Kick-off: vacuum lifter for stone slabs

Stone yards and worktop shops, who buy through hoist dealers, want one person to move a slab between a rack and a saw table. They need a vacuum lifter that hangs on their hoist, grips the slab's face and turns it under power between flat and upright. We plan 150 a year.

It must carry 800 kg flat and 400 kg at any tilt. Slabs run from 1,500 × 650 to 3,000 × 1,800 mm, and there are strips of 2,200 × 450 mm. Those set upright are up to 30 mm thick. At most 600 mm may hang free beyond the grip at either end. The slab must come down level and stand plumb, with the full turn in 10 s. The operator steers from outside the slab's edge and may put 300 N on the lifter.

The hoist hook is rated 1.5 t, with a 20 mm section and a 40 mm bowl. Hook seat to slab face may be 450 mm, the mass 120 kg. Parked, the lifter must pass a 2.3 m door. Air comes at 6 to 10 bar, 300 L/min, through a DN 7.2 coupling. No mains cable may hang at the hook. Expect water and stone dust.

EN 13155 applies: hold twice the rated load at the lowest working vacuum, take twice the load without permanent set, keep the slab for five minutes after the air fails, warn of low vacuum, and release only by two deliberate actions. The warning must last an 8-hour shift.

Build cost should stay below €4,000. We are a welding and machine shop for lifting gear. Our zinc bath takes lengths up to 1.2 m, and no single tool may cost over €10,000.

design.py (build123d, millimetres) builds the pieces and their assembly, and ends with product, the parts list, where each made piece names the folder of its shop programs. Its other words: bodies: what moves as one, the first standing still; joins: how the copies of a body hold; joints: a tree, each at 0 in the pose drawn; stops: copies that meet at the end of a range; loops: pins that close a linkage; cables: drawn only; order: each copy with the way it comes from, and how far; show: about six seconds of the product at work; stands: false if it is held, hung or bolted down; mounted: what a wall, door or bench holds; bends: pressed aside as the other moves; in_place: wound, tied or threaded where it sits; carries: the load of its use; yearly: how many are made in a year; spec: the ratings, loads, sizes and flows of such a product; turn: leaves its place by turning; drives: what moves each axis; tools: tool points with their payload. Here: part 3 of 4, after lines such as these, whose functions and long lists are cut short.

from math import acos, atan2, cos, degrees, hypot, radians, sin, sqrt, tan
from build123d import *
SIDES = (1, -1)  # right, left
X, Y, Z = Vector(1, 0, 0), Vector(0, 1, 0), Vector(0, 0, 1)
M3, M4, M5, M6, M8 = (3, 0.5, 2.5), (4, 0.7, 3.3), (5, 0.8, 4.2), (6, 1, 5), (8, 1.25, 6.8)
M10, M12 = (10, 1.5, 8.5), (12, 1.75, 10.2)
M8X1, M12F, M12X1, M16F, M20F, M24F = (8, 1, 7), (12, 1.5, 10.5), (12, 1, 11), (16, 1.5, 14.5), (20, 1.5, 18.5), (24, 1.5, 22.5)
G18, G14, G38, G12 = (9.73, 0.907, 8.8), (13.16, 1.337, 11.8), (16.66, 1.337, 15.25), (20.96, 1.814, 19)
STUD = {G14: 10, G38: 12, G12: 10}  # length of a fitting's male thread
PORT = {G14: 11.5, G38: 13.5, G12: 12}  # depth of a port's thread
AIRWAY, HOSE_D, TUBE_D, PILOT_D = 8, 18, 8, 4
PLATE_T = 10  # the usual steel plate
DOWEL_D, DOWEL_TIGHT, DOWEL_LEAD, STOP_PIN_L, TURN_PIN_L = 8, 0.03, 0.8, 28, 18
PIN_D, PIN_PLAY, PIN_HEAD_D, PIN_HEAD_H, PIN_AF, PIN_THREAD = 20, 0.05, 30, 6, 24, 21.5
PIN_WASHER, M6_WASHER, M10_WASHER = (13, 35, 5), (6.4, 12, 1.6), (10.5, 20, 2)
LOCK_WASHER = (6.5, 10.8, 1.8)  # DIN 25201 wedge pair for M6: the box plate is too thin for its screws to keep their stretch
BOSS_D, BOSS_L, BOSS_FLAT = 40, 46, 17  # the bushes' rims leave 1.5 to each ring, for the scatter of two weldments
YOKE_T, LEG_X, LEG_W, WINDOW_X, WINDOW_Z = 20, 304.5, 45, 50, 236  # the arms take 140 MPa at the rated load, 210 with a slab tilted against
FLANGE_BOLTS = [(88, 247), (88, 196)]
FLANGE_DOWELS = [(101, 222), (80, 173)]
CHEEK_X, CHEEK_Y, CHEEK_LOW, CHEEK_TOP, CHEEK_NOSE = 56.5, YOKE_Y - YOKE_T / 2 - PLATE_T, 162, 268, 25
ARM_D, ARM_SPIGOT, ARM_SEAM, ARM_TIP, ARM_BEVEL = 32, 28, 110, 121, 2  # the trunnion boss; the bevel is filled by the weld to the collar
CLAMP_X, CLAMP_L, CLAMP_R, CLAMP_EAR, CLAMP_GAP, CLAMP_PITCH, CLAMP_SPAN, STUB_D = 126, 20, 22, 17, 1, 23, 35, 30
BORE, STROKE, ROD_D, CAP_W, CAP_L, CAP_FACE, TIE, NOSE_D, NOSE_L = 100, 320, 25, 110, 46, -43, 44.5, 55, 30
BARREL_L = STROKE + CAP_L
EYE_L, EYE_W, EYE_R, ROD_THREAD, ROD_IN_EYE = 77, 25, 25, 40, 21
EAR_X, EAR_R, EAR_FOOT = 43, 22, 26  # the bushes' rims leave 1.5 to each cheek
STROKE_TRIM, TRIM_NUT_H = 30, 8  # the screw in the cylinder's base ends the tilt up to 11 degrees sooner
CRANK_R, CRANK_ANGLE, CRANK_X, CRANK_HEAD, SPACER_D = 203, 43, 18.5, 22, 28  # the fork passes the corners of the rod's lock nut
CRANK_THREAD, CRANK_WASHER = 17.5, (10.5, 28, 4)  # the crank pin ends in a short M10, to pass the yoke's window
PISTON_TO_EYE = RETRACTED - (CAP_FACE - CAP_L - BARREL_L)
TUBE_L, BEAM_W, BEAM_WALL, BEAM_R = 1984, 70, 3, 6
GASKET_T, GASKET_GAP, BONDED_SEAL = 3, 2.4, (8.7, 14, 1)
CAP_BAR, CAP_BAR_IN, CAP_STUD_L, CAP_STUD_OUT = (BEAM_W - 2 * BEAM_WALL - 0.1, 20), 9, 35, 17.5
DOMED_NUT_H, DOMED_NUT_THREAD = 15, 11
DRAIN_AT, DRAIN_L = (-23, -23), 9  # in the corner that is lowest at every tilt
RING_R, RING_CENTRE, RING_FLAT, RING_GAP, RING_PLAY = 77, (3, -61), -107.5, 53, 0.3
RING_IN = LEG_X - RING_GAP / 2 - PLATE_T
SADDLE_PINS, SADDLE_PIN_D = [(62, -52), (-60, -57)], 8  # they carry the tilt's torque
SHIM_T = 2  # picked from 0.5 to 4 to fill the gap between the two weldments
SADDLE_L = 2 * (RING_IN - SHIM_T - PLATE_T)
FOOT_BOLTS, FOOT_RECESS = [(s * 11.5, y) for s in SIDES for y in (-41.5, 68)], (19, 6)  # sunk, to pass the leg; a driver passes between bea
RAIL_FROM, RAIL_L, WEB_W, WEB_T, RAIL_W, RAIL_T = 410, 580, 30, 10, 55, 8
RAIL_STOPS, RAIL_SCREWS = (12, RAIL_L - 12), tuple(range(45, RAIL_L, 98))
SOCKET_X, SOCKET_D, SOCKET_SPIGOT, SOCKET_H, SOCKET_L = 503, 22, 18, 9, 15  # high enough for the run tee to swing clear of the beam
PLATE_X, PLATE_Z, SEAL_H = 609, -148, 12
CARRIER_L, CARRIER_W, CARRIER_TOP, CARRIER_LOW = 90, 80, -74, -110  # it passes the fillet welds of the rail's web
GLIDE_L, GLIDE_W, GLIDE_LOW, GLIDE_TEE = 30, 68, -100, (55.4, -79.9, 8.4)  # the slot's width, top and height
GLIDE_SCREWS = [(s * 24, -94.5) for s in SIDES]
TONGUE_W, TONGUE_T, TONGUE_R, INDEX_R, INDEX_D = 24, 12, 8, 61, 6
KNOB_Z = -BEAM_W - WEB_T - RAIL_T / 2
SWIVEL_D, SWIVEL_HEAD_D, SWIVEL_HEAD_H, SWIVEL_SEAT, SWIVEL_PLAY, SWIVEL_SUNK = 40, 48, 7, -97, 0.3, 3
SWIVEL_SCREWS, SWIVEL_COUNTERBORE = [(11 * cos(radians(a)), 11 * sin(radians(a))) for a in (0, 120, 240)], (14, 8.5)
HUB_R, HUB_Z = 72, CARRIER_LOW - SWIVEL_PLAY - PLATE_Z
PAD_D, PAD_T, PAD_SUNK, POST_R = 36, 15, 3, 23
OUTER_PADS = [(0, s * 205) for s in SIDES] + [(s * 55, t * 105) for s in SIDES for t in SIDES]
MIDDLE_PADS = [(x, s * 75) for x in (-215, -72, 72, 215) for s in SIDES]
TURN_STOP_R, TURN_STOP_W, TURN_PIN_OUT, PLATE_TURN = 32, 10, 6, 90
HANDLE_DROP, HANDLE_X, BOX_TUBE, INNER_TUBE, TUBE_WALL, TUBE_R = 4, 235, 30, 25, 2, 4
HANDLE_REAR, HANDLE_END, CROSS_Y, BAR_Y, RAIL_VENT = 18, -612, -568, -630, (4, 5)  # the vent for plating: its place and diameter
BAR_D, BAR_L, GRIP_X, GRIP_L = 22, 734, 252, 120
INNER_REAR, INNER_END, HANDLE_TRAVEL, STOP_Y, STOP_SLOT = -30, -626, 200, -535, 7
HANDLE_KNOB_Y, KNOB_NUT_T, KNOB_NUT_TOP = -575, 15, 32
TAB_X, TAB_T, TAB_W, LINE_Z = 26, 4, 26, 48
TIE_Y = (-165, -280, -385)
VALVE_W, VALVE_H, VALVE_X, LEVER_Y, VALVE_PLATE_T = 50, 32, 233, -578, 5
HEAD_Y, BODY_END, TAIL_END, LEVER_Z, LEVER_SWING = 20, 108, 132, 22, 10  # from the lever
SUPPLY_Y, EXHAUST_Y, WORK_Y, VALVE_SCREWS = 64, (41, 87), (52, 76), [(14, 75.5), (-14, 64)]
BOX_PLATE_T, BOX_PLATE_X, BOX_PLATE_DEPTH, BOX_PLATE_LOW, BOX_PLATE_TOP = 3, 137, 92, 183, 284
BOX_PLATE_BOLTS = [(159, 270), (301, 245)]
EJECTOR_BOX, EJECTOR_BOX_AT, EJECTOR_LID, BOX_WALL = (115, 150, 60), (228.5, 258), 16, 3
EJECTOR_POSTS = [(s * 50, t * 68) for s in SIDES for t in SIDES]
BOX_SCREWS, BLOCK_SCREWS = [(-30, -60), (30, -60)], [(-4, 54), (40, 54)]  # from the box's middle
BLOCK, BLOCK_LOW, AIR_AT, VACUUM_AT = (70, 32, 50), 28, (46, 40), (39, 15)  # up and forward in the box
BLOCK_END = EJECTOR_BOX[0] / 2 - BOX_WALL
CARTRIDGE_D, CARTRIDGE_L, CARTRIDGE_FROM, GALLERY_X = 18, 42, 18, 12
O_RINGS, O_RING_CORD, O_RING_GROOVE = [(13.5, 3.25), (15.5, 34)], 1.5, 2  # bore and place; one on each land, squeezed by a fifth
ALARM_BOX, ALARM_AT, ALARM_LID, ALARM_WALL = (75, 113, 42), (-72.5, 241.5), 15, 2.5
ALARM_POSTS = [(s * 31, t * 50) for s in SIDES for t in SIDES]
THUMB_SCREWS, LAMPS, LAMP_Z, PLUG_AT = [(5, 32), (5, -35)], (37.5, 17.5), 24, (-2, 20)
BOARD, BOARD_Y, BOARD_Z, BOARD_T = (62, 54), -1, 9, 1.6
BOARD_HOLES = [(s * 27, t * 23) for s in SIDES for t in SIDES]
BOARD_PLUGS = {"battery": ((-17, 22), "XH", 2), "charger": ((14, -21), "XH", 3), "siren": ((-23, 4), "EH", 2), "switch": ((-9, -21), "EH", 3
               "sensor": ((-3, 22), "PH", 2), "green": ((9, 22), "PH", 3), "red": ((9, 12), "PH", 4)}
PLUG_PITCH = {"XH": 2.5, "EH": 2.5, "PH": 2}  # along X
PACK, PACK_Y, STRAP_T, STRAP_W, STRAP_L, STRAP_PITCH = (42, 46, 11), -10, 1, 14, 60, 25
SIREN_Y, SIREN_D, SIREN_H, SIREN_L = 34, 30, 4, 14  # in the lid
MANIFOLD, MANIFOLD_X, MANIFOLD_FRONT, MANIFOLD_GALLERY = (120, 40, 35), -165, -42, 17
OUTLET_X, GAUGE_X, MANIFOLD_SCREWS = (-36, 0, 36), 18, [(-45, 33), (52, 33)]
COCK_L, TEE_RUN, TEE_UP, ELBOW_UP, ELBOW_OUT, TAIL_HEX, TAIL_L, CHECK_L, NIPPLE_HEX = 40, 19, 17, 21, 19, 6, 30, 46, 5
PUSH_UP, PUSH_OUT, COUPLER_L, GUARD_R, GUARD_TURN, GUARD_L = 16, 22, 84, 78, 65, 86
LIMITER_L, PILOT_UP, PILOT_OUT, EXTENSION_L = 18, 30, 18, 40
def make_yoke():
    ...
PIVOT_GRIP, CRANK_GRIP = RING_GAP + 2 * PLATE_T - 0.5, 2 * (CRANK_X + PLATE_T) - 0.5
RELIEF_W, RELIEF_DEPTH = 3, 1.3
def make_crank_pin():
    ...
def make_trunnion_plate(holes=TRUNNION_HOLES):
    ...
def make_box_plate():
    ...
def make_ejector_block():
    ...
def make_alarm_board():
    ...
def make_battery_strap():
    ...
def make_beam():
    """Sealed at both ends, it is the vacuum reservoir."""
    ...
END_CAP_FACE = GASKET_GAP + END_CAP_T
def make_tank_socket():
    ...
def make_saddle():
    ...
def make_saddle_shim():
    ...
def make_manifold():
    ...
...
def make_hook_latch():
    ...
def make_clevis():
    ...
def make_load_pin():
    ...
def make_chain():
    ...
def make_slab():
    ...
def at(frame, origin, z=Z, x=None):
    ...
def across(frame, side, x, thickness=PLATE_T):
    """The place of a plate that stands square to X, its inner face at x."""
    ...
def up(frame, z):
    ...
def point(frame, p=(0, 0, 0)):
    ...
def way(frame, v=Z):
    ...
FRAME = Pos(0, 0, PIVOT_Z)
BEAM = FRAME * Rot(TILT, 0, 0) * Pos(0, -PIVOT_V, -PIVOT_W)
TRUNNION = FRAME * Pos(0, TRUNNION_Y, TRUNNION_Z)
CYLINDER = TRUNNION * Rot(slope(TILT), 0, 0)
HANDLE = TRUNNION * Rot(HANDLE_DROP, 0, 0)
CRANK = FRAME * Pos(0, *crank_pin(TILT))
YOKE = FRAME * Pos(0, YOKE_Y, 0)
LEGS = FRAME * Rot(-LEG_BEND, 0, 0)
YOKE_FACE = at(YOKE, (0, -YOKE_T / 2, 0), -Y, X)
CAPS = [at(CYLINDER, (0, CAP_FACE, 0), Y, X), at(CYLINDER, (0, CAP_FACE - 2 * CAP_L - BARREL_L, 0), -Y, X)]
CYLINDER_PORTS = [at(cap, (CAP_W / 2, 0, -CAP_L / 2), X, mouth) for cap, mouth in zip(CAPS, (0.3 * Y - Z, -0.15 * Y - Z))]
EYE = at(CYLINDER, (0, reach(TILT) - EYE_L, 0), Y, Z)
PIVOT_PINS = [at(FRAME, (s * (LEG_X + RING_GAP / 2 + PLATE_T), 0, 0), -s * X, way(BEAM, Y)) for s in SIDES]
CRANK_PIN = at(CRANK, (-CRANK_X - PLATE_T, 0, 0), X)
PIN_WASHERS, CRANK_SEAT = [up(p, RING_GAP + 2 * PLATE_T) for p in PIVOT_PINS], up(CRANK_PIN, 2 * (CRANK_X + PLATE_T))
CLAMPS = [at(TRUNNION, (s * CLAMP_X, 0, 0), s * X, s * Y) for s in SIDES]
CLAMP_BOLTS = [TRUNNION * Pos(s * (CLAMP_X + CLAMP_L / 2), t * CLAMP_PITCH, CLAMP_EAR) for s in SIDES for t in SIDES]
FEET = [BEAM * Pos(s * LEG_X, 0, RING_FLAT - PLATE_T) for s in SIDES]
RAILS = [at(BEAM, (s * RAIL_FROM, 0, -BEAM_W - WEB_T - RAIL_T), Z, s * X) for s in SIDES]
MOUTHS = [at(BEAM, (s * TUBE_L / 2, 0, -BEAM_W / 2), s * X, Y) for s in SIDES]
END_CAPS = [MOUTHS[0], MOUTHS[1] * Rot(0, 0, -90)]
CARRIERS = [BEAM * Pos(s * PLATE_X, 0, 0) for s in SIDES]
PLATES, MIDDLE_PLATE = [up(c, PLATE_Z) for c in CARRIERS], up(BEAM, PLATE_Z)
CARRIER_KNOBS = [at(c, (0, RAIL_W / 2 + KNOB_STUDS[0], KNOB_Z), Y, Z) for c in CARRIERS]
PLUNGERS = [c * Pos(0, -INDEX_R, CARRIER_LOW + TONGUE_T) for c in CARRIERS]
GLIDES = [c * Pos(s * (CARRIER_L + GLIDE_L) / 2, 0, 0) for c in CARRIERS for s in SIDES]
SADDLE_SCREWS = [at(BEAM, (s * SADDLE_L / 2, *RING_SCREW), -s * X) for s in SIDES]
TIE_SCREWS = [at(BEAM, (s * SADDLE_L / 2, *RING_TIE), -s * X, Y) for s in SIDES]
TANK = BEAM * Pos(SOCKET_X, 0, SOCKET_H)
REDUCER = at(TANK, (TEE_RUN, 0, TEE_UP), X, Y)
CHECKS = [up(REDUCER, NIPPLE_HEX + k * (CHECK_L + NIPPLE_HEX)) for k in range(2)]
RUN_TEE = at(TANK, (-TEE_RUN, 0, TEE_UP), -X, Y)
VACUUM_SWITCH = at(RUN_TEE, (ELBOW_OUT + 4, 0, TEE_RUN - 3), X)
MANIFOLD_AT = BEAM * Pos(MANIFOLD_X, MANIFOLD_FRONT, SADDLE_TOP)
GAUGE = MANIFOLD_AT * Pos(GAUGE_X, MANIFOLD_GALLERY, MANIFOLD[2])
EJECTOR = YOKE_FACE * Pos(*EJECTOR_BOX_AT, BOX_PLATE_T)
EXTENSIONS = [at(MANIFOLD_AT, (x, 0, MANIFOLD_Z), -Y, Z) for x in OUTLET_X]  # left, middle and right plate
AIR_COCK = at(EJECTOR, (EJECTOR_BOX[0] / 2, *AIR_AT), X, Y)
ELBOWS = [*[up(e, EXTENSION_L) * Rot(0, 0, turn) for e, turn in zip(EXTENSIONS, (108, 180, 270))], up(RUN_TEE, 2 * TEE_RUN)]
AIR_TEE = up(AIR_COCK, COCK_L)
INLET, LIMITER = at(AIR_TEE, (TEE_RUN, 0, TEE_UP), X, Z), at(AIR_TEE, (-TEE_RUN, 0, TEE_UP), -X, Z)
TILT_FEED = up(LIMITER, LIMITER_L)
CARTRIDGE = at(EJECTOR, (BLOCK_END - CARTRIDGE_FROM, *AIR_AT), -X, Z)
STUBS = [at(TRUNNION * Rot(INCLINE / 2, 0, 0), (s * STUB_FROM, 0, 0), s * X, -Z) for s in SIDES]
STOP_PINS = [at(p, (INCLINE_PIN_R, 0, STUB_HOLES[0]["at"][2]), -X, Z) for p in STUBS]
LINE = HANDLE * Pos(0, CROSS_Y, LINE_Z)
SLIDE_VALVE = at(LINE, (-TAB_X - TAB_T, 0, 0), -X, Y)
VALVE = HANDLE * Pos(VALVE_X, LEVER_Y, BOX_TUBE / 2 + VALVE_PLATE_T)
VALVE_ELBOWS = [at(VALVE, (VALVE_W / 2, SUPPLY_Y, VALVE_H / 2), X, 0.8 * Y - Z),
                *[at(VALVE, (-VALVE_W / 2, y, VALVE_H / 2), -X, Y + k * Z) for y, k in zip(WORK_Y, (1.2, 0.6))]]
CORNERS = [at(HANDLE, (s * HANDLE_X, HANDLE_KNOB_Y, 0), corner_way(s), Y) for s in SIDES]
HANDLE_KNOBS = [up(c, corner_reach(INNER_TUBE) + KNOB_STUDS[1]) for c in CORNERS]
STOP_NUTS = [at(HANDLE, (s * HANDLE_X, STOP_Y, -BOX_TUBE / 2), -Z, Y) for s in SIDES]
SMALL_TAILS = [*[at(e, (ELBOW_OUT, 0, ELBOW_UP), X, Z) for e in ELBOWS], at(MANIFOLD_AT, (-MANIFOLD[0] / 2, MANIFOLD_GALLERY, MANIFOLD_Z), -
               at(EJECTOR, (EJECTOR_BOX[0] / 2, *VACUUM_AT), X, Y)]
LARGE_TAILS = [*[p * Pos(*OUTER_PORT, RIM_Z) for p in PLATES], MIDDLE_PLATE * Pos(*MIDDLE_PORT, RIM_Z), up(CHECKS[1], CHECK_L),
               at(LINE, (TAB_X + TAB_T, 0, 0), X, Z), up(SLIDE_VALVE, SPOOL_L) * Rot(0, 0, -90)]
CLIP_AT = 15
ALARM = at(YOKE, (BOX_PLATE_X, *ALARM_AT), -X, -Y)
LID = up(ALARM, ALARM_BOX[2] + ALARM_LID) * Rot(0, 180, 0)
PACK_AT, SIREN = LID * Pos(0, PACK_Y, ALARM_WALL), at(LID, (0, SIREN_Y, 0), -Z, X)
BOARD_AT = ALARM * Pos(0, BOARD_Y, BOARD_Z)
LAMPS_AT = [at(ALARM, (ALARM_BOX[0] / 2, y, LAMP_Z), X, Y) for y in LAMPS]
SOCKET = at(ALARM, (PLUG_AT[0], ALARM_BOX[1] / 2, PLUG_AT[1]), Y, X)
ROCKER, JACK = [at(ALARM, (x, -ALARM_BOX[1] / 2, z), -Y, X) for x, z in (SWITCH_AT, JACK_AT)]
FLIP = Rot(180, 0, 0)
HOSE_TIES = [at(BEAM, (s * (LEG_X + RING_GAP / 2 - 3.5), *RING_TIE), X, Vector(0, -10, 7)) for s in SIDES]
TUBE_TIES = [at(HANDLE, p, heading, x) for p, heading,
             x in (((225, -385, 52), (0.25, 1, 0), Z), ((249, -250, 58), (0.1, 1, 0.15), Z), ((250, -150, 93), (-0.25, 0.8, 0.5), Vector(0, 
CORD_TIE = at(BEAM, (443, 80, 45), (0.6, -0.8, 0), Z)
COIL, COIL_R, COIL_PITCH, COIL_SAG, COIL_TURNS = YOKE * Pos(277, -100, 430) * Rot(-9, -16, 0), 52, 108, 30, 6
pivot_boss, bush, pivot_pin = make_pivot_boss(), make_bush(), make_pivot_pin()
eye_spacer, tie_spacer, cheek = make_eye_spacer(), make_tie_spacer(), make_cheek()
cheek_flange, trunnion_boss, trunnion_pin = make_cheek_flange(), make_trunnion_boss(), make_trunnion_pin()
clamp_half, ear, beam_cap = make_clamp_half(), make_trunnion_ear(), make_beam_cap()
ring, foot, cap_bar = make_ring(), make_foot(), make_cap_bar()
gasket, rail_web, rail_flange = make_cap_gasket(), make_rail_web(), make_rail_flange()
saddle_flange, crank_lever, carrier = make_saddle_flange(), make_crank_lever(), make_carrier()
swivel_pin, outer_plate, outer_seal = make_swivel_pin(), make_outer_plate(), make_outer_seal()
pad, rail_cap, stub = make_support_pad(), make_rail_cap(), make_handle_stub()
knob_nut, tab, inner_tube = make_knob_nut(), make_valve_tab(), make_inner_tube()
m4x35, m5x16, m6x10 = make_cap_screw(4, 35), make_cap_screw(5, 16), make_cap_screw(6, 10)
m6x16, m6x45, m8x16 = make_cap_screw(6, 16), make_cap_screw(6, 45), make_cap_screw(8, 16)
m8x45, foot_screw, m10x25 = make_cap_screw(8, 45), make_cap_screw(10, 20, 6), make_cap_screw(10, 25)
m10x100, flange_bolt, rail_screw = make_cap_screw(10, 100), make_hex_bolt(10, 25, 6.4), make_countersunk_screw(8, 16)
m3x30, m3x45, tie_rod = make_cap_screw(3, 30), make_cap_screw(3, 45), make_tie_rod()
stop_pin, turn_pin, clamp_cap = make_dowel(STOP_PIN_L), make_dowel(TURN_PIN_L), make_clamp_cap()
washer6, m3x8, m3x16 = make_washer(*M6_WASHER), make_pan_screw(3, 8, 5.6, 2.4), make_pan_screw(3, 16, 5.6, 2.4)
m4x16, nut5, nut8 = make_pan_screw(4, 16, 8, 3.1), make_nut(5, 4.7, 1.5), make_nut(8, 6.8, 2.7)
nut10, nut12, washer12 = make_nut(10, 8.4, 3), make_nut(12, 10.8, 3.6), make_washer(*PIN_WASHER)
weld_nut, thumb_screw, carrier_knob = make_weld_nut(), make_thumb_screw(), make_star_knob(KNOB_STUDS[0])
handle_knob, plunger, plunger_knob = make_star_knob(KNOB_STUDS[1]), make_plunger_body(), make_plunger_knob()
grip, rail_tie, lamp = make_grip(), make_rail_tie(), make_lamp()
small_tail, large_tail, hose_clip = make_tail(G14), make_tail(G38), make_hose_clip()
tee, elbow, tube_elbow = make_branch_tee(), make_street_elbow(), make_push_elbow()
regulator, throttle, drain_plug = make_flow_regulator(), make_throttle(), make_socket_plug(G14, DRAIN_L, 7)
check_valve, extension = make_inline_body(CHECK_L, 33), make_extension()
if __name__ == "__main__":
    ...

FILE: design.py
    hose_tie, tube_tie, nut8x1 = make_hose_tie(), make_pair_tie(TUBE_D), make_nut(8, 4)
    shim, saddle_pin, washer10 = make_saddle_shim(), make_spring_pin(SADDLE_PIN_D, 2 * PLATE_T + SHIM_T), make_washer(*M10_WASHER)
    glide, m5x40, m8x30 = make_carrier_glide(), make_cap_screw(5, 40), make_cap_screw(8, 30)
    cap_stud, bonded_seal, tube_glide = make_cap_stud(), make_washer(*BONDED_SEAL), make_tube_glide()
    domed_nut, lock_washer = make_domed_nut(), make_washer(*LOCK_WASHER)

    assembly = Compound(children=[
        YOKE * make_chain(),  # Chain-1
        YOKE * make_load_pin(),  # Load pin-1
        YOKE * make_clevis(),  # Hook clevis-1
        YOKE * make_hook(),  # Hook-1
        YOKE * make_hook_latch(),  # Hook latch-1

        up(YOKE_FACE, -YOKE_T) * make_yoke(),  # Yoke-1
        *[at(LEGS, (s * LEG_X - BOSS_L / 2, 0, 0), X, Y) * pivot_boss for s in SIDES],  # Pivot boss
        *[at(FRAME, (s * LEG_X + t * BOSS_L / 2, 0, 0), -t * X) * bush for s in SIDES for t in SIDES],  # Bush
        *[across(FRAME, s, CHEEK_X) * cheek for s in SIDES],  # Cheek
        *[p * cheek_flange for p in (YOKE_FACE, up(YOKE_FACE, PLATE_T) * Rot(0, 180, 0))],  # Cheek flange
        *[YOKE_FACE * Pos(s * x, z, PLATE_T) * flange_bolt for s in SIDES for x, z in FLANGE_BOLTS],  # Flange bolt
        *[YOKE_FACE * Pos(s * x, z, PLATE_T - STOP_PIN_L) * stop_pin for s in SIDES for x, z in FLANGE_DOWELS],  # Flange dowel
        *[at(TRUNNION, (s * CHEEK_X, 0, 0), s * X) * trunnion_boss for s in SIDES],  # Trunnion boss
        *[at(TRUNNION, (s * ARM_TIP, 0, 0), -s * X) * trunnion_pin for s in SIDES],  # Trunnion pin
        *[c * Rot(0, 0, 180) * clamp_half for c in CLAMPS],  # Clamp half
        *[c * clamp_cap for c in CLAMPS],  # Clamp cap
        *[p * m8x45 for p in CLAMP_BOLTS],  # Clamp screw
        *[up(p, -2 * CLAMP_EAR) * FLIP * nut8 for p in CLAMP_BOLTS],  # Clamp nut

        CAPS[0] * make_cylinder_cap(True),  # Cylinder head-1
        CAPS[1] * make_cylinder_cap(False),  # Cylinder base-1
        CAPS[1] * make_stroke_screw(),  # Stroke screw-1
        CAPS[1] * make_nut(16, TRIM_NUT_H),  # Stroke nut-1
        up(CAPS[0], -CAP_L - BARREL_L) * make_barrel(),  # Cylinder barrel-1
        *[CAPS[1] * Pos(s * TIE, t * TIE, 0) * tie_rod for s in SIDES for t in SIDES],  # Tie rod
        up(EYE, EYE_L - PISTON_TO_EYE) * make_piston_rod(),  # Piston rod-1
        EYE * FLIP * make_nut(20, 10),  # Rod nut-1
        EYE * make_rod_eye(),  # Rod eye-1
        CAPS[0] * make_trunnion_plate(),  # Trunnion plate-1
        *[across(CYLINDER, s, EAR_X) * ear for s in SIDES],  # Trunnion ear
        *[at(CYLINDER, (s * (EAR_X + PLATE_T), 0, 0), -s * X) * bush for s in SIDES],  # Bush
        *[CAPS[0] * Pos(s * TIE, t * TIE, PLATE_T) * m10x25 for s in SIDES for t in SIDES],  # Trunnion screw
        *[p * regulator for p in CYLINDER_PORTS],  # Flow regulator

        at(BEAM, (0, 0, -BEAM_W / 2), X, Y) * make_beam(),  # Beam-1
        *[up(p, -CAP_BAR_IN - PLATE_T) * cap_bar for p in MOUTHS],  # Cap bar
        *[p * beam_cap for p in END_CAPS],  # Beam cap
        *[up(p, GASKET_GAP - GASKET_T) * gasket for p in END_CAPS],  # Cap gasket
        *[up(p, END_CAP_FACE) * bonded_seal for p in END_CAPS],  # Cap seal
        *[up(p, CAP_STUD_OUT) * cap_stud for p in END_CAPS],  # Cap stud
        *[up(p, END_CAP_FACE + BONDED_SEAL[2]) * domed_nut for p in END_CAPS],  # Cap nut
        *[p * Pos(*DRAIN_AT, END_CAP_FACE) * drain_plug for p in END_CAPS],  # Drain plug
        BEAM * Pos(SOCKET_X, 0, 0) * make_tank_socket(),  # Tank socket-1
        *[across(BEAM, s, x) * ring for x in (RING_IN, LEG_X + RING_GAP / 2) for s in SIDES],  # Ring
        *[p * foot for p in FEET],  # Foot
        *[up(p, RAIL_T) * rail_web for p in RAILS],  # Rail web
        *[p * rail_flange for p in RAILS],  # Rail flange
        *[p * Pos(x, 0, 0.1) * FLIP * rail_screw for p in RAILS for x in RAIL_SCREWS],  # Rail screw
        *[p * Pos(x, 0, 0) * FLIP * m8x16 for x in RAIL_STOPS for p in RAILS],  # Rail stop
        *[p * pivot_pin for p in PIVOT_PINS],  # Pivot pin
        CRANK_PIN * make_crank_pin(),  # Crank pin-1
        *[at(CRANK, (s * (EYE_W / 2 + 0.1), 0, 0), s * X) * eye_spacer for s in SIDES],  # Eye spacer
        *[p * washer12 for p in PIN_WASHERS],  # Pin washer
        *[up(p, PIN_WASHER[2]) * nut12 for p in PIN_WASHERS],  # Pin nut
        CRANK_SEAT * make_washer(*CRANK_WASHER),  # Crank washer-1
        up(CRANK_SEAT, CRANK_WASHER[2]) * nut10,  # Crank nut-1
        BEAM * make_saddle(),  # Saddle-1
        *[across(BEAM, s, SADDLE_L / 2) * saddle_flange for s in SIDES],  # Saddle flange
        *[across(BEAM, s, CRANK_X) * crank_lever for s in SIDES],  # Crank lever
        *[across(BEAM, s, RING_IN - SHIM_T, SHIM_T) * shim for s in SIDES],  # Saddle shim
        *[at(BEAM, (s * SADDLE_L / 2, *p), s * X, Z) * saddle_pin for s in SIDES for p in SADDLE_PINS],  # Saddle pin
        *[p * washer10 for p in SADDLE_SCREWS],  # Saddle washer
        *[up(p, M10_WASHER[2]) * m10x25 for p in SADDLE_SCREWS],  # Saddle screw
        *[p * m10x100 for p in TIE_SCREWS],  # Tie screw
        *[up(p, -2 * PLATE_T - SHIM_T) * FLIP * tie_spacer for p in TIE_SCREWS],  # Tie spacer
        *[up(p, -3 * PLATE_T - SHIM_T - RING_GAP) * FLIP * nut10 for p in TIE_SCREWS],  # Tie nut

        MIDDLE_PLATE * make_middle_plate(),  # Middle plate-1
        MIDDLE_PLATE * make_middle_seal(),  # Middle seal-1
        *[p * Pos(x, y, PLATE_T - FOOT_RECESS[1]) * foot_screw for p in FEET for x, y in FOOT_BOLTS],  # Foot screw
        *[p * outer_plate for p in PLATES],  # Outer plate
        *[p * outer_seal for p in PLATES],  # Outer seal
        *[p * Pos(x, y, PAD_SUNK - PAD_T) * pad for p, pads in zip((*PLATES, MIDDLE_PLATE), (OUTER_PADS, OUTER_PADS, MIDDLE_PADS)) for x, y in pads],  # Support pad
        *[c * carrier for c in CARRIERS],  # Carrier
        *[c * Pos(TURN_STOP_R, 0, CARRIER_LOW - TURN_PIN_OUT) * turn_pin for c in CARRIERS],  # Turn pin
        *[p * glide for p in GLIDES],  # Carrier glide
        *[at(g, (s * GLIDE_L / 2, *p), s * X) * m5x40 for g, s in zip(GLIDES, 2 * SIDES) for p in GLIDE_SCREWS],  # Glide screw
        *[up(c, SWIVEL_SEAT) * swivel_pin for c in CARRIERS],  # Swivel pin
        *[c * Pos(*p, SWIVEL_SEAT + SWIVEL_HEAD_H - SWIVEL_COUNTERBORE[1]) * m8x30 for c in CARRIERS for p in SWIVEL_SCREWS],  # Swivel screw
        *[p * carrier_knob for p in CARRIER_KNOBS],  # Carrier knob
        *[p * plunger for p in PLUNGERS],  # Plunger
        *[p * plunger_knob for p in PLUNGERS],  # Plunger knob
        up(MIDDLE_PLATE, -SEAL_H) * make_slab(),  # Slab-1

        HANDLE * Pos(HANDLE_X, 0, 0) * make_right_rail(),  # Right rail-1
        HANDLE * Pos(-HANDLE_X, 0, 0) * make_left_rail(),  # Left rail-1
        *[at(HANDLE, (s * HANDLE_X, HANDLE_REAR, 0), Y, X) * rail_cap for s in SIDES],  # Rail cap
        HANDLE * Pos(0, CROSS_Y, 0) * make_cross_bar(),  # Cross bar-1
        *[p * stub for p in STUBS],  # Handle stub
        *[p * stop_pin for p in STOP_PINS],  # Stop pin
        *[at(c, (-KNOB_NUT_T / 2, 0, 0), X, Y) * knob_nut for c in CORNERS],  # Knob nut
        *[p * handle_knob for p in HANDLE_KNOBS],  # Handle knob
        *[p * weld_nut for p in STOP_NUTS],  # Weld nut
        *[up(p, WELD_NUT_H) * m6x10 for p in STOP_NUTS],  # Handle stop
        *[across(HANDLE * Pos(0, CROSS_Y, 0), s, TAB_X, TAB_T) * tab for s in SIDES],  # Valve tab
        up(VALVE, -VALVE_PLATE_T) * make_valve_plate(),  # Valve plate-1
        *[HANDLE * Pos(s * HANDLE_X, 0, 0) * inner_tube for s in SIDES],  # Inner tube
        *[at(HANDLE, (s * HANDLE_X, INNER_REAR, 0), Y, X) * tube_glide for s in SIDES],  # Tube glide
        HANDLE * Pos(0, BAR_Y, 0) * make_handlebar(),  # Handlebar-1
        *[at(HANDLE, (s * GRIP_X, BAR_Y, 0), s * X) * grip for s in SIDES],  # Grip
        *[at(HANDLE, (s * HANDLE_X, y, 0), -s * Y, s * X) * rail_tie for s in SIDES for y in TIE_Y],  # Rail tie
        at(LINE, (-TAB_X, 0, 0), X, Z) * make_inline_body(2 * TAB_X, 35),  # Filter-1
        SLIDE_VALVE * make_slide_valve(),  # Slide valve-1
        SLIDE_VALVE * make_valve_sleeve(),  # Valve sleeve-1
        SLIDE_VALVE * make_lock_ring(),  # Lock ring-1
        VALVE * make_tilt_valve(),  # Tilt valve-1
        VALVE * make_tilt_valve_head(),  # Tilt valve head-1
        VALVE * make_tilt_valve_cap(),  # Tilt valve cap-1
        *[at(VALVE, (x, 3 - HEAD_Y, z), -Y) * m3x45 for x, z in END_SCREWS],  # Valve head screw
        *[at(VALVE, (x, TAIL_END - 3, z), Y) * m3x30 for x, z in END_SCREWS],  # Valve cap screw
        VALVE * make_tilt_lever(),  # Tilt lever-1
        VALVE * make_lever_boot(),  # Lever boot-1
        *[VALVE * Pos(*p, VALVE_SEAT) * m4x35 for p in VALVE_SCREWS],  # Valve screw
        *[p * tube_elbow for p in VALVE_ELBOWS],  # Push-in elbow
        *[at(VALVE, (VALVE_W / 2, y, VALVE_H / 2), X, Z) * throttle for y in EXHAUST_Y],  # Exhaust throttle

        *[p * tee for p in (TANK, AIR_TEE)],  # Tee
        REDUCER * make_nipple(G14),  # Reducer-1
        *[p * check_valve for p in CHECKS],  # Check valve
        up(CHECKS[0], CHECK_L) * make_nipple(G38),  # Nipple-1
        RUN_TEE * make_run_tee(),  # Run tee-1
        VACUUM_SWITCH * make_vacuum_switch(),  # Vacuum switch-1
        VACUUM_SWITCH * make_switch_boot(),  # Switch boot-1
        MANIFOLD_AT * make_manifold(),  # Manifold-1
        *[MANIFOLD_AT * Pos(*p, MANIFOLD[2]) * washer6 for p in MANIFOLD_SCREWS],  # Manifold washer
        *[MANIFOLD_AT * Pos(*p, MANIFOLD[2] + M6_WASHER[2]) * m6x45 for p in MANIFOLD_SCREWS],  # Manifold screw
        GAUGE * make_gauge(),  # Gauge-1
        GAUGE * make_gauge_window(),  # Gauge window-1
        *[p * extension for p in EXTENSIONS],  # Extension
        AIR_COCK * make_cock(),  # Cock-1
        AIR_COCK * make_cock_lever(),  # Cock lever-1
        *[p * elbow for p in ELBOWS],  # Elbow
        *[p * small_tail for p in SMALL_TAILS],  # Small tail
        *[p * large_tail for p in LARGE_TAILS],  # Large tail
        *[up(p, CLIP_AT) * hose_clip for p in SMALL_TAILS + LARGE_TAILS],  # Hose clip

        YOKE_FACE * make_box_plate(),  # Box plate-1
        *[YOKE_FACE * Pos(*p, BOX_PLATE_T) * lock_washer for p in BOX_PLATE_BOLTS],  # Lock washer
        *[YOKE_FACE * Pos(*p, BOX_PLATE_T + LOCK_WASHER[2]) * m6x16 for p in BOX_PLATE_BOLTS],  # Box plate screw
        EJECTOR * make_ejector_box(),  # Ejector box-1
        up(EJECTOR, EJECTOR_BOX[2] + EJECTOR_LID) * FLIP * make_ejector_lid(),  # Ejector lid-1
        *[EJECTOR * Pos(*p, EJECTOR_BOX[2] + LID_SEAT) * m4x16 for p in EJECTOR_POSTS],  # Ejector lid screw

        *[EJECTOR * Pos(*p, -BOX_PLATE_T) * FLIP * m5x16 for p in BOX_SCREWS + BLOCK_SCREWS],  # Box screw
        *[EJECTOR * Pos(*p, BOX_WALL) * nut5 for p in BOX_SCREWS],  # Box nut
        at(EJECTOR, (0, -EJECTOR_BOX[1] / 2, 45), -Y) * make_box_vent(),  # Box vent-1
        EJECTOR * make_ejector_block(),  # Ejector block-1
        CARTRIDGE * make_cartridge(),  # Ejector cartridge-1
        up(CARTRIDGE, O_RINGS[0][1]) * make_o_ring(O_RINGS[0][0]),  # Nozzle ring-1
        up(CARTRIDGE, O_RINGS[1][1]) * make_o_ring(O_RINGS[1][0]),  # Cartridge ring-1
        at(EJECTOR, (BLOCK_END - BLOCK[0], *AIR_AT), -X, Z) * make_silencer(),  # Silencer-1
        at(EJECTOR, (GALLERY_X, VACUUM_AT[0] + 1, BOX_WALL + 0.2), -Z) * make_socket_plug(G18, 5.5, 5),  # Gallery plug-1
        INLET * make_quick_plug(),  # Quick plug-1
        INLET * make_quick_coupler(),  # Quick coupler-1
        LIMITER * make_pressure_limiter(),  # Pressure limiter-1
        TILT_FEED * make_check_fitting(),  # Check fitting-1

        ALARM * make_alarm_box(),  # Alarm box-1
        LID * make_alarm_lid(),  # Alarm lid-1
        *[ALARM * Pos(*p, ALARM_BOX[2] + LID_SEAT) * m3x16 for p in ALARM_POSTS],  # Alarm lid screw
        *[ALARM * Pos(*p, -BOX_PLATE_T) * FLIP * thumb_screw for p in THUMB_SCREWS],  # Thumb screw
        BOARD_AT * make_alarm_board(),  # Alarm board-1
        *[BOARD_AT * Pos(*p, BOARD_T) * m3x8 for p in BOARD_HOLES],  # Board screw
        PACK_AT * make_battery(),  # Battery-1
        up(PACK_AT, PACK[2]) * make_battery_strap(),  # Battery strap-1
        *[PACK_AT * Pos(s * STRAP_PITCH, 0, PACK[2] + STRAP_T) * m3x8 for s in SIDES],  # Strap screw
        SIREN * make_siren(),  # Siren-1
        up(SIREN, -ALARM_WALL) * FLIP * make_nut(24, 4, across=28),  # Siren nut-1
        LAMPS_AT[0] * lamp,  # Green lamp-1
        LAMPS_AT[1] * lamp,  # Red lamp-1
        *[up(p, -ALARM_WALL) * FLIP * nut8x1 for p in LAMPS_AT],  # Lamp nut
        ROCKER * make_rocker(),  # Alarm switch-1
        JACK * make_jack(),  # Charging jack-1
        up(JACK, -ALARM_WALL) * FLIP * nut8x1,  # Jack nut-1
        SOCKET * make_sensor_socket(),  # Sensor socket-1
        up(SOCKET, -ALARM_WALL) * FLIP * make_nut(12, 6),  # Socket nut-1
        SOCKET * make_sensor_plug(),  # Sensor plug-1
        *[p * hose_tie for p in HOSE_TIES],  # Hose tie
        *[p * tube_tie for p in TUBE_TIES],  # Tube tie
        CORD_TIE * make_pair_tie(CORD_D),  # Cord tie-1
    ])


# ---------------------------------------------------------------- product

def copies(name, first, last=None):
    """Name-1 to Name-first, or Name-first to Name-last."""
    return [f"{name}-{k}" for k in (range(1, first + 1) if last is None else range(first, last + 1))]


def one(*names, k=1):
    return [f"{name}-{k}" for name in names]


def both(*names):
    return one(*names) + one(*names, k=2)


def made(name, material, finish, **more):
    return {name: {"folder": name.lower().replace(" ", "_"), "material": material, "finish": finish, **more}}


def bought(what, material, finish, grams, *threads, **more):
    return {"bought": what, "material": material, "finish": finish, "grams": grams, **({"threads": list(threads)} if threads else {}), **more}


def thread(is_male, size, start, along, length):
    return {"male": is_male, "d": size[0], "pitch": size[1], "from": list(Vector(start)), "to": list(Vector(start) + along * length)}


def male(size, length=None, start=(0, 0, 0), along=-Z):
    return thread(True, size, start, along, length or STUD[size])


def female(size, start, along, length=None):
    return thread(False, size, start, along, length or PORT[size])


def planned(holes):
    return [female((h["tap"], h["pitch"]), h["at"], Vector(h["along"]), h["tap_depth"]) for h in holes if "tap" in h]


def pin_thread(grip, size, length):
    return [male(size, length - RELIEF_W, (0, 0, grip + RELIEF_W), Z)]


def put(names, frame=FRAME, direction=Z, travel=40):
    return {"put": [names] if isinstance(names, str) else names, "from": way(frame, direction), "travel": travel}


def led(names, frame, *moves):
    return {"put": [names] if isinstance(names, str) else names, "path": [way(frame, move) for move in moves]}


def first(name):
    return {"put": [name]}


def group(name, *steps):
    return {"group": name, "steps": list(steps)}


def pair(name, frame, direction, travel, start=1):
    """A right and a left copy, each from its own side."""
    return [put(f"{name}-{k}", frame, s * direction, travel) for k, s in enumerate(SIDES, start)]


def joint(name, kind, on, moves, frame, axis, span=None, origin=(0, 0, 0), **more):
    return {"name": name, "type": kind, "on": on, "moves": moves, "at": point(frame, origin), "axis": way(frame, axis), **({"range": span} if span else {}),
            **more}


S355, S235, C45, ALU = "structural steel S355", "mild steel S235", "steel C45", "aluminium 6061-T6"
ZINC, BLACK, GREY, NICKEL, BRASS, RED = "zinc steel", "black plastic", "#b4b5b4 plastic", "nickel", "brass CW617N", "#9c1f28 paint"
ORANGE = "#cf5f16 paint"
S355_PIECES = ("Yoke", "Pivot boss", "Cheek", "Cheek flange", "Trunnion boss", "Clamp half", "Clamp cap", "Trunnion plate", "Trunnion ear", "Beam", "Cap bar",
               "Tank socket", "Ring", "Foot", "Rail web", "Rail flange", "Saddle", "Saddle flange", "Crank lever", "Tie spacer",
               "Carrier", "Right rail", "Left rail", "Cross bar", "Inner tube", "Handle stub", "Knob nut")
HOOK_UNIT = "swivel clevis hook with latch, grade 80, 7 mm, 1.5 t"
CYLINDER_UNIT = "pneumatic cylinder ISO 15552 bore 100 stroke 320, double acting, cushioned, with return stroke adjuster 30 mm, 10 bar"
SLIDE_UNIT = "sleeve slide valve 3/2 G3/8 for vacuum, with twist lock"
TILT_UNIT = "hand lever valve 5/3 exhaust centre G1/4, spring centred, 10 bar"
COCK_UNIT, PLUNGER_UNIT = "mini ball valve G1/4 male-female, 10 bar and vacuum", "spring index plunger M12x1.5, pin 6, with star knob"
GAUGE_UNIT, SWITCH_UNIT = "vacuum gauge 63 mm, 0 to -1 bar, G1/4 back", "vacuum switch G1/4, closes at -0.6 bar, 48 V 0.5 A, with boot"
SIREN_UNIT = "piezo panel siren M24 with nut, 3 to 6 V 120 mA, 100 dB(A) at 1 m"
COUPLING_UNIT = "quick coupling DN7.2, plug G1/4 and socket with spring guard"
EJECTOR_CASE, ALARM_CASE = "ABS enclosure 150 x 115 x 76 with brass inserts", "ABS enclosure 113 x 75 x 57 with brass inserts"  # drilled to order
SIDE_NAMES = ("right", "left")
KNOBS = [f"{side} {part} knob" for side in SIDE_NAMES for part in ("plate", "handle")]
PLATE_TRAVEL = [RAIL_FROM + x + s * ((CAP_HEAD[8][0] + CARRIER_L) / 2 + GLIDE_L) - PLATE_X for x, s in zip(RAIL_STOPS, SIDES)]
TRIM_TURNS = STROKE_TRIM / M16F[1] * 360
VACUUM_HOSE, AIR_TUBE = "#7d8494 plastic", "#d8d6d6 plastic"


def via(body, frame, p=(0, 0, 0), heading=None):
    return [body, Vector(point(frame, p)), heading and Vector(way(frame, heading)).normalized()]


def cable(d, finish, *stations):
    """A hose, tube or wire; where a station has no heading, it runs smoothly between its neighbours."""
    through = []
    for k, (body, p, heading) in enumerate(stations):
        if heading is None:
            heading = ((p - stations[k - 1][1]).normalized() + (stations[k + 1][1] - p).normalized()).normalized()
        through.append([body, list(p), list(heading)])
    return {"d": d, "finish": finish, "through": through}


def off_tail(body, tail):
    return [via(body, tail, (0, 0, z), Z) for z in (TAIL_HEX + 1, TAIL_L)]


def onto_tail(body, tail):
    return [via(body, tail, (0, 0, z), -Z) for z in (TAIL_L, TAIL_HEX + 1)]


def off_elbow(body, elbow):
    return [via(body, elbow, (x, 0, PUSH_UP), X) for x in (PUSH_OUT - 12, PUSH_OUT + 2)]


def onto_elbow(body, elbow):
    return [via(body, elbow, (x, 0, PUSH_UP), -X) for x in (PUSH_OUT + 2, PUSH_OUT - 12)]


def pilot_line(source, target, out_by):
    """From one regulator's lower spigot, along the barrel's underside, into the other's upper spigot."""
    ends = [(CYLINDER_PORTS[source], PUSH_UP, -Y), (CYLINDER_PORTS[target], PILOT_UP, Y)]
    out, back = [[via("cylinder", unit, (0, -y, z), heading) for y in (PILOT_OUT - 9, PILOT_OUT + 2)] for unit, z, heading in ends]
    along = route("cylinder", CYLINDER, *[(x + out_by, CAP_FACE - CAP_L - y, z) for x, y, z in ((62, 10, 32), (59, 40, -10), (58, 70, -52), (42, 130, -59),
                                                                                               (42, 310, -59), (58, 365, -56))])
    return cable(PILOT_D, BLACK, *out, *along[::target - source], *back[::-1])


def slung(side, place, order):
    """Through the ties under a handle rail."""
    return [via("handle", HANDLE, (side * (HANDLE_X + place[0]), y, place[1]), -order * Y) for y in TIE_Y[::order]]


def paired(side):
    return [via("handle", tie, (side * TUBE_D / 2, 0, 0), Z) for tie in TUBE_TIES]


def route(body, frame, *points):
    return [via(body, frame, p) for p in points]


def coil():
    """The supply hose, stretched toward the hoist's trolley: each turn sags on its near side."""
    rise = COIL_PITCH / radians(360)
    return [via("frame", COIL, (COIL_R * cos(a), COIL_R * sin(a), rise * a + COIL_SAG * sin(a)),
                Vector(-COIL_R * sin(a), COIL_R * cos(a), rise + COIL_SAG * cos(a)))
            for a in (radians(45 * k) for k in range(4, 8 * COIL_TURNS + 2))]


def leads(plug, frame, terminals, heading, *bend):
    """A red and a black wire from a part's terminals to its plug on the board."""
    (x, y), series, _ = BOARD_PLUGS[plug]
    pitch = PLUG_PITCH[series]
    return [cable(1.2, finish, via("frame", frame, p, heading), *[via("frame", BOARD_AT, (x + pitch * k, y + dy, z)) for dy, z in bend],
                  *[via("frame", BOARD_AT, (x + pitch * k, y, z), -Z) for z in (BOARD_T + 8, BOARD_T)])
            for k, (finish, p) in enumerate(zip(("red plastic", BLACK), terminals))]


def plate_joints(k, side, s):
    knob, slide, plunger = f"{side} plate knob", f"{side} plate slide", f"{side} plunger"
    return [
        joint(slide, "slide", "beam", f"{side} carrier", CARRIERS[k - 1], s * X, PLATE_TRAVEL, (0, 0, KNOB_Z), after={knob: 360},
              holds_by=one("Carrier knob", "Rail flange", k=k)),
        joint(knob, "screw", f"{side} carrier", knob, CARRIER_KNOBS[k - 1], Z, [0, 11 * 360], pitch=M8[1], comes_out=True),
        joint(plunger, "slide", f"{side} carrier", plunger, PLUNGERS[k - 1], Z, [0, PLUNGER_PULL], holds_by="hand"),
        joint(f"{side} plate turn", "hinge", f"{side} carrier", f"{side} plate", PLATES[k - 1], -Z, [0, PLATE_TURN], (0, 0, HUB_Z),
              after={knob: 360, slide: 80, plunger: PLUNGER_PULL}, holds_by=one("Plunger knob", "Outer plate", k=k)),
        joint(f"{side} handle knob", "screw", "handle", f"{side} handle knob", HANDLE_KNOBS[k - 1], Z, [0, 14 * 360], pitch=M8[1], comes_out=True)]


def plate_steps(k, s):
    name = f"outer plate {k}"
    return [group(f"carrier {k}", first(f"Carrier-{k}"), put(f"Turn pin-{k}", BEAM, -Z), *pair("Carrier glide", BEAM, X, 20, 2 * k - 1),
                  put(copies("Glide screw", 4 * k - 3, 4 * k - 2), BEAM, X, 45), put(copies("Glide screw", 4 * k - 1, 4 * k), BEAM, -X, 45)),
            group(name, first(f"Outer plate-{k}"), put(f"Outer seal-{k}", BEAM, -Z), put(copies("Support pad", 6 * k - 5, 6 * k), BEAM, -Z),
                  put(f"Large tail-{k}", BEAM), put(f"@carrier {k}", BEAM),
                  put(f"Swivel pin-{k}", BEAM, Z, 70), put(copies("Swivel screw", 3 * k - 2, 3 * k), BEAM, Z, 70),
                  put(one("Plunger", "Plunger knob", k=k), BEAM)),
            put(f"@{name}", BEAM, s * X, 590), put(f"Carrier knob-{k}", BEAM, Y)]


def cap_steps(k, s):
    name = f"cap {k}"
    return [group(name, first(f"Beam cap-{k}"), put(f"Cap gasket-{k}", BEAM, -s * X), put(f"Drain plug-{k}", BEAM, s * X)),
            *[put(piece, BEAM, s * X) for piece in (f"Cap stud-{k}", f"@{name}", f"Cap seal-{k}", f"Cap nut-{k}")]]


def cheek_steps(k, s):
    name = f"cheek {k}"
    return [group(name, first(f"Cheek-{k}"), put(f"Cheek flange-{k}", FRAME, Y), put(f"Trunnion boss-{k}", FRAME, s * X), put(f"Clamp half-{k}", FRAME, s * X)),
            led(f"@{name}", FRAME, -12 * Y, 400 * s * X)]


product = {
    "name": "Three-plate vacuum slab lifter with pneumatic tilt",
    "yearly": 150,
    "pieces": {
        **{k: v for name in S355_PIECES for k, v in made(name, S355, ZINC).items()},
        **{k: v for name in ("Box plate", "Rail cap", "Valve tab", "Valve plate", "Handlebar", "Saddle shim") for k, v in made(name, S235, ZINC).items()},
        **made("Pivot pin", C45, ZINC, threads=pin_thread(PIVOT_GRIP, M12, PIN_THREAD)),
        **made("Crank pin", C45, ZINC, threads=pin_thread(CRANK_GRIP, M10, CRANK_THREAD)),
        **made("Swivel pin", C45, ZINC),
        **made("Trunnion pin", C45, ZINC),
        **made("Bush", "phosphor bronze", "bronze"),
        **made("Eye spacer", "acetal (POM)", "white plastic"),
        **made("Carrier glide", "acetal (POM)", BLACK),
        **made("Beam cap", ALU, "aluminium"),
        **made("Cap gasket", "rubber NBR", "#b4b5b4 rubber"),
        **made("Outer plate", "aluminium A356", ORANGE, threads=planned(OUTER_HOLES)),
        **made("Middle plate", "aluminium A356", ORANGE),
        **made("Outer seal", "foam", "#85847c rubber"),  # closed-cell EPDM sponge
        **made("Middle seal", "foam", "#85847c rubber"),
        **made("Support pad", "rubber EPDM", "#85847c rubber"),
        **made("Manifold", ALU, "aluminium"),
        **made("Ejector block", ALU, "aluminium"),
        **made("Battery strap", "stainless steel 304", "stainless steel"),
        **made("Alarm board", "FR4", "green"),

        "Flange bolt": {"bought": "ISO4017 M10x25"}, "Clamp screw": {"bought": "ISO4762 M8x45", "finish": ZINC},
        "Trunnion screw": {"bought": "ISO4762 M10x25"}, "Swivel screw": {"bought": "ISO4762 M8x30"}, "Glide screw": {"bought": "ISO4762 M5x40"},
        "Valve head screw": {"bought": "ISO4762 M3x45", "finish": ZINC}, "Valve cap screw": {"bought": "ISO4762 M3x30"}, "Rod nut": {"bought": "ISO4035 M20x1.5"},
        "Rail screw": {"bought": "ISO10642 M8x16"}, "Rail stop": {"bought": "ISO4762 M8x16"}, "Pin nut": {"bought": "ISO7040 M12"},
        "Saddle screw": {"bought": "ISO4762 M10x25"}, "Tie screw": {"bought": "ISO4762 M10x100", "finish": ZINC}, "Tie nut": {"bought": "ISO7040 M10"},
        "Handle stop": {"bought": "ISO4762 M6x10"}, "Valve screw": {"bought": "ISO4762 M4x35", "finish": ZINC}, "Manifold screw": {"bought": "ISO4762 M6x45"},
        "Manifold washer": {"bought": "ISO7089 M6"}, "Saddle washer": {"bought": "ISO7089 M10"}, "Lamp nut": {"bought": "ISO4035 M8x1"},
        "Box plate screw": {"bought": "ISO4762 M6x16"}, "Box screw": {"bought": "ISO4762 M5x16"}, "Box nut": {"bought": "ISO7040 M5"},
        "Ejector lid screw": {"bought": "ISO7045 M4x16", "finish": "blackened steel"}, "Alarm lid screw": {"bought": "ISO7045 M3x16"},
        "Board screw": {"bought": "ISO7045 M3x8"}, "Strap screw": {"bought": "ISO7045 M3x8"},
        "Jack nut": {"bought": "ISO4035 M8x1"}, "Socket nut": {"bought": "ISO4035 M12x1"}, "Charging jack": {"bought": "JACK 5.5x2.1"},
        "Alarm switch": {"bought": "SWITCH rocker"}, "Nozzle ring": {"bought": "ORING 13.5x1.5"}, "Cartridge ring": {"bought": "ORING 15.5x1.5"},
        "Clamp nut": bought("lock nut ISO 7040 M8, class 10", "steel", ZINC, 6, female(M8, (0, 0, 0), Z, 6.8)),
        "Foot screw": bought("low head socket screw DIN 7984 M10x20", "steel", ZINC, 18, male(M10, 20)),
        "Flange dowel": bought("hardened dowel pin ISO 8734 8 x 28", "steel", "steel", 11),
        "Saddle pin": bought("spring pin ISO 8752 8 x 22", "spring steel", "blackened steel", 5),
        "Cap stud": bought("set screw ISO 4026 M8x35", "stainless steel 304", "stainless steel", 11, male(M8, CAP_STUD_L)),
        "Cap nut": bought("domed cap nut DIN 1587 M8", "stainless steel 304", "stainless steel", 10, female(M8, (0, 0, 0), Z, DOMED_NUT_THREAD)),
        "Cap seal": bought("bonded seal for M8, 8.7 x 14 x 1", "steel", ZINC, 1),
        "Tube glide": bought("ribbed telescope glide for tube 25 x 25 x 2 in 30 x 30 x 2", "PA6", BLACK, 12),
        "Stop pin": bought("hardened dowel pin ISO 8734 8 x 28", "steel", "steel", 11),
        "Turn pin": bought("hardened dowel pin ISO 8734 8 x 18", "steel", "steel", 7),
        "Pin washer": bought("hardened washer DIN 6340, 13 x 35 x 5", C45, ZINC, 32),
        "Crank washer": bought("hardened washer DIN 6340, 10.5 x 28 x 4", C45, ZINC, 17), "Crank nut": {"bought": "ISO7040 M10"},
        "Lock washer": bought("wedge lock washer pair DIN 25201 M6, 6.5 x 10.8 x 1.8", "steel", ZINC, 1),
        "Weld nut": bought("weld nut DIN 929 M6", S235, ZINC, 3, female(M6, (0, 0, WELD_NUT_H), -Z, WELD_NUT_H + 0.8)),
        "Thumb screw": bought("knurled thumb screw DIN 653 M4x12", "steel", ZINC, 7, male(M4, THUMB_L)),
        "Carrier knob": bought("star knob 44 with steel stud M8x35", "steel", BLACK, 42, male(M8, KNOB_STUDS[0])),
        "Handle knob": bought("star knob 44 with steel stud M8x30", "steel", BLACK, 40, male(M8, KNOB_STUDS[1])),
        "Plunger": bought(PLUNGER_UNIT, "steel", ZINC, 16, male(M12F, TONGUE_T - 1)),
        "Plunger knob": bought(PLUNGER_UNIT, "steel", BLACK, 30),
        "Grip": bought("flanged handlebar grip 22 x 120", "rubber", "black rubber", 58),
        "Rail tie": bought("cable tie 4.8 x 200", "PA6", BLACK, 1, flexible=True),
        "Hose clip": bought("worm-drive hose clip DIN 3017 12-20", "stainless steel 304", "stainless steel", 12),
        "Hose tie": bought("cable tie 4.8 x 160", "PA6", BLACK, 1, flexible=True),
        "Tube tie": bought("cable tie 4.8 x 100", "PA6", BLACK, 0.5, flexible=True), "Cord tie": bought("cable tie 4.8 x 80", "PA6", BLACK, 0.5, flexible=True),
        "Cylinder head": bought(CYLINDER_UNIT, "aluminium A380", "black paint", 1250, female(G12, (CAP_W / 2, 0, -CAP_L / 2), -X),
                                *[female(M10, (s * TIE, t * TIE, 0), -Z, CAP_L) for s in SIDES for t in SIDES]),
        "Tie rod": bought(CYLINDER_UNIT, "steel", ZINC, 250, male(M10, TIE_ROD_IN + 6, (0, 0, -TIE_ROD_L), Z)),
        "Cylinder base": bought(CYLINDER_UNIT, "aluminium A380", "black paint", 1150, female(G12, (CAP_W / 2, 0, -CAP_L / 2), -X),
                                female(M16F, (0, 0, 0), -Z, CAP_L)),
        "Stroke screw": bought(CYLINDER_UNIT, "steel", ZINC, 125, male(M16F, CAP_L + TRIM_OUT, (0, 0, TRIM_OUT))),
        "Stroke nut": bought(CYLINDER_UNIT, "steel", ZINC, 18, female(M16F, (0, 0, 0), Z, TRIM_NUT_H)),
        "Cylinder barrel": bought(CYLINDER_UNIT, "aluminium 6063-T6", "#b4b5b3 paint", 1700),
        "Piston rod": bought(CYLINDER_UNIT, C45, "chrome", 2400, male(M20F, ROD_THREAD, (0, 0, ROD_TIP))),
        "Rod eye": bought("spherical rod eye ISO 8139 M20x1.5, bore 20", "steel", ZINC, 400, female(M20F, (0, 0, 0), Z, 33)),
        "Flow regulator": bought("pilot-operated check valve with flow regulator G1/2, tube 8, pilot tubes 4, 10 bar", BRASS, NICKEL, 130, male(G12)),
        "Push-in elbow": bought("push-in swivel elbow G1/4, tube 8", BRASS, NICKEL, 35, male(G14)),
        "Exhaust throttle": bought("exhaust throttle with silencer G1/4", BRASS, "brass", 28, male(G14)),
        "Tilt valve": bought(TILT_UNIT, ALU, "#b0762a paint", 300, *[female(G14, (s * VALVE_W / 2, y, VALVE_H / 2), -s * X) for s, y in VALVE_PORTS],
                             *[female(M3, (x, y, z), along, END_TAP) for x, z in END_SCREWS for y, along in ((HEAD_Y, Y), (BODY_END, -Y))]),
        "Tilt valve head": bought(TILT_UNIT, "PA6-GF30", BLACK, 80), "Tilt valve cap": bought(TILT_UNIT, "PA6-GF30", BLACK, 40),
        "Tilt lever": bought(TILT_UNIT, "steel", BLACK, 45), "Lever boot": bought(TILT_UNIT, "rubber NBR", "black rubber", 10),
        "Slide valve": bought(SLIDE_UNIT, BRASS, "chrome", 190, male(G38), female(G38, (0, 0, SPOOL_L), -Z)),
        "Valve sleeve": bought(SLIDE_UNIT, ALU, "black paint", 68), "Lock ring": bought(SLIDE_UNIT, ALU, "chrome", 20),
        "Filter": bought("in-line vacuum filter G3/8, 50 micron", BRASS, "brass", 220, female(G38, (0, 0, 0), Z), female(G38, (0, 0, 2 * TAB_X), -Z)),
        "Check valve": bought("non-return valve G3/8 for vacuum, NBR seat", BRASS, "brass", 170, female(G38, (0, 0, 0), Z), female(G38, (0, 0, CHECK_L), -Z)),
        "Tee": bought("branch tee G1/4 female-male-female", BRASS, NICKEL, 55, male(G14), *[female(G14, (s * TEE_RUN, 0, TEE_UP), -s * X) for s in SIDES]),
        "Run tee": bought("run tee G1/4 male-female-female", BRASS, NICKEL, 58, male(G14), female(G14, (0, 0, 2 * TEE_RUN), -Z),
                          female(G14, (ELBOW_OUT + 4, 0, TEE_RUN - 3), -X)),
        "Elbow": bought("street elbow G1/4", BRASS, NICKEL, 50, male(G14), female(G14, (ELBOW_OUT, 0, ELBOW_UP), -X)),
        "Reducer": bought("reducing nipple G1/4 to G3/8", BRASS, NICKEL, 34, male(G14), male(G38, None, (0, 0, NIPPLE_HEX), Z)),
        "Nipple": bought("nipple G3/8", BRASS, NICKEL, 42, male(G38), male(G38, None, (0, 0, NIPPLE_HEX), Z)),
        "Extension": bought("extension G1/4 male-female, 40 mm", BRASS, NICKEL, 66, male(G14), female(G14, (0, 0, EXTENSION_L), -Z)),
        "Small tail": bought("hose tail G1/4 for 12 mm hose", BRASS, NICKEL, 26, male(G14)),
        "Large tail": bought("hose tail G3/8 for 12 mm hose", BRASS, NICKEL, 38, male(G38)),
        "Drain plug": bought("socket plug G1/4", BRASS, NICKEL, 8, male(G14, DRAIN_L)),
        "Gallery plug": bought("socket plug G1/8", BRASS, NICKEL, 3, male(G18, 5.5)),
        "Cock": bought(COCK_UNIT, BRASS, "chrome", 70, male(G14), female(G14, (0, 0, COCK_L), -Z)), "Cock lever": bought(COCK_UNIT, "PA6-GF30", BLACK, 12),
        "Gauge": bought(GAUGE_UNIT, "stainless steel 304", "stainless steel", 120, male(G14)), "Gauge window": bought(GAUGE_UNIT, "PC", "clear", 6),
        "Vacuum switch": bought(SWITCH_UNIT, "steel", ZINC, 70, male(G14)), "Switch boot": bought(SWITCH_UNIT, "rubber NBR", "black rubber", 15),
        "Ejector cartridge": bought("three-stage ejector cartridge 18 x 42, 6 bar, 110 L/min of air, -85 kPa", "PA6-GF30", "blue plastic", 10),
        "Silencer": bought("silencer G1/2", BRASS, "brass", 55, male(G12)),
        "Quick plug": bought(COUPLING_UNIT, "steel", NICKEL, 28, male(G14)), "Quick coupler": bought(COUPLING_UNIT, "steel", "#7d7a72 paint", 150),
        "Pressure limiter": bought("in-line pressure regulator G1/4, preset to 6 bar, 12 bar in, 350 L/min", BRASS, NICKEL, 30, male(G14),
                                   female(G14, (0, 0, LIMITER_L), -Z)),
        "Check fitting": bought("non-return tube fitting G1/4, tube 8, with spring guard", BRASS, NICKEL, 50, male(G14)),
        "Ejector box": bought(EJECTOR_CASE, "ABS", GREY, 165, *[female(M4, (*p, EJECTOR_BOX[2]), -Z, INSERT_L) for p in EJECTOR_POSTS]),
        "Ejector lid": bought(f"lid of the {EJECTOR_CASE}", "ABS", GREY, 77),
        "Box vent": bought("push-in vent bush 16", "rubber EPDM", "black rubber", 2),
        "Alarm box": bought(ALARM_CASE, "ABS", GREY, 72, *[female(M3, (*p, ALARM_BOX[2]), -Z, INSERT_L) for p in ALARM_POSTS],
                            *[female(M3, (x, y + BOARD_Y, BOARD_Z), -Z, POST_THREAD - 0.5) for x, y in BOARD_HOLES],
                            *[female(M4, (*p, 0), Z, INSERT_L) for p in THUMB_SCREWS]),
        "Alarm lid": bought(f"lid of the {ALARM_CASE}", "ABS", GREY, 37,
                            *[female(M3, (s * STRAP_PITCH, PACK_Y, ALARM_WALL + PACK[2]), -Z, POST_THREAD) for s in SIDES]),
        "Battery": bought("NiMH battery pack 4 x AAA, 4.8 V 800 mAh, with leads", "steel", "green plastic", 52),
        "Siren": bought(SIREN_UNIT, "ABS", BLACK, 9, male(M24F, SIREN_L)), "Siren nut": bought(SIREN_UNIT, "ABS", BLACK, 1, female(M24F, (0, 0, 0), Z, 4)),
        "Green lamp": bought("panel LED in M8 x 1 holder, green, 2.1 V 20 mA", "PC", "#24452f plastic", 2, male(M8X1, 9)),
        "Red lamp": bought("panel LED in M8 x 1 holder, red, 2 V 20 mA", "PC", "#4a2222 plastic", 2, male(M8X1, 9)),
        "Sensor socket": bought("panel connector M12, 2 pins, 60 V 4 A", BRASS, NICKEL, 16, male(M12X1, 9), male(M12X1, 9, (0, 0, 5), Z)),
        "Sensor plug": bought("cable plug M12, 2 pins, 60 V 4 A", BRASS, NICKEL, 16, female(M12X1, (0, 0, SENSOR_PLUG_LOW), Z, SENSOR_SEAT - SENSOR_PLUG_LOW)),
        "Chain": bought("load chain 7 x 21, grade 80", "steel", "blackened steel", 680),
        "Hook clevis": bought(HOOK_UNIT, "steel", RED, 110), "Hook": bought(HOOK_UNIT, "steel", RED, 460),
        "Hook latch": bought(HOOK_UNIT, "steel", ZINC, 12), "Load pin": bought("clevis load pin 8 x 26, grade 80", "steel", "blackened steel", 10),
        "Slab": bought("marble slab 1500 x 600 x 20", "marble", "#c9c7cc paint", 48600, prop=True),
    },
    # The yoke hangs loose in the hook: over a level slab of 400 kg or more it leans 14 degrees, handle down, and the tilt runs on past 0 by as much.
    "bodies": {
        "hoist": one("Chain", "Load pin", "Hook clevis"),
        "frame": [*one("Hook", "Hook latch", "Yoke", "Box plate", "Ejector box", "Ejector lid", "Box vent", "Ejector block", "Ejector cartridge", "Silencer",
                       "Gallery plug", "Quick plug", "Quick coupler", "Pressure limiter", "Check fitting", "Nozzle ring", "Cartridge ring", "Siren", "Siren nut",
                       "Alarm box", "Alarm lid", "Alarm board", "Battery", "Battery strap", "Green lamp", "Red lamp", "Alarm switch", "Charging jack",
                       "Jack nut", "Sensor socket", "Socket nut", "Sensor plug"),
                  *both("Pivot boss", "Cheek", "Cheek flange", "Trunnion boss", "Trunnion pin", "Clamp half", "Clamp cap", "Box plate screw", "Box nut",
                        "Lock washer", "Thumb screw", "Strap screw", "Lamp nut"),
                  *[c for name in ("Bush", "Flange bolt", "Flange dowel", "Clamp screw", "Clamp nut", "Ejector lid screw", "Box screw", "Alarm lid screw",
                                   "Board screw") for c in copies(name, 4)],
                  "Cock-1", "Tee-2", "Small tail-6", "Hose clip-6"],
        "beam": [*one("Beam", "Tank socket", "Crank pin", "Saddle", "Middle plate", "Middle seal", "Slab", "Tee", "Reducer", "Nipple", "Run tee",
                      "Vacuum switch", "Switch boot", "Manifold", "Gauge", "Gauge window", "Crank washer", "Crank nut"),
                 *both("Cap bar", "Beam cap", "Cap gasket", "Cap seal", "Cap stud", "Cap nut", "Drain plug", "Foot", "Rail web", "Rail flange", "Pivot pin",
                       "Eye spacer", "Saddle flange", "Saddle shim", "Saddle washer", "Crank lever", "Saddle screw", "Tie screw", "Tie spacer", "Tie nut",
                       "Check valve", "Manifold washer", "Manifold screw", "Hose tie"), "Cord tie-1",
                 *copies("Ring", 4), *copies("Rail screw", 12), *copies("Rail stop", 4), *both("Pin washer", "Pin nut"),
                 *copies("Foot screw", 8), *copies("Saddle pin", 4), *copies("Support pad", 13, 20),
                 *copies("Extension", 3), *copies("Elbow", 4), *copies("Small tail", 5), *copies("Large tail", 3, 4), *copies("Hose clip", 5),
                 *copies("Hose clip", 9, 10)],
        "cylinder": [*one("Cylinder head", "Cylinder base", "Cylinder barrel", "Trunnion plate"), *both("Trunnion ear", "Flow regulator"),
                     *copies("Bush", 5, 6), *copies("Trunnion screw", 4), *copies("Tie rod", 4)],
        "rod": one("Piston rod", "Rod nut", "Rod eye"), "stroke screw": ["Stroke screw-1"], "stroke nut": ["Stroke nut-1"],
        **{f"{side} {part}": names for k, side in enumerate(SIDE_NAMES, 1) for part, names in (
            ("carrier", [*one("Carrier", "Plunger", "Turn pin", k=k), *copies("Carrier glide", 2 * k - 1, 2 * k), *copies("Glide screw", 4 * k - 3, 4 * k)]),
            ("plate", [*one("Outer plate", "Outer seal", "Swivel pin", "Large tail", k=k), f"Hose clip-{6 + k}", *copies("Support pad", 6 * k - 5, 6 * k),
                       *copies("Swivel screw", 3 * k - 2, 3 * k)]),
            ("plate knob", [f"Carrier knob-{k}"]), ("plunger", [f"Plunger knob-{k}"]), ("handle knob", [f"Handle knob-{k}"]))},
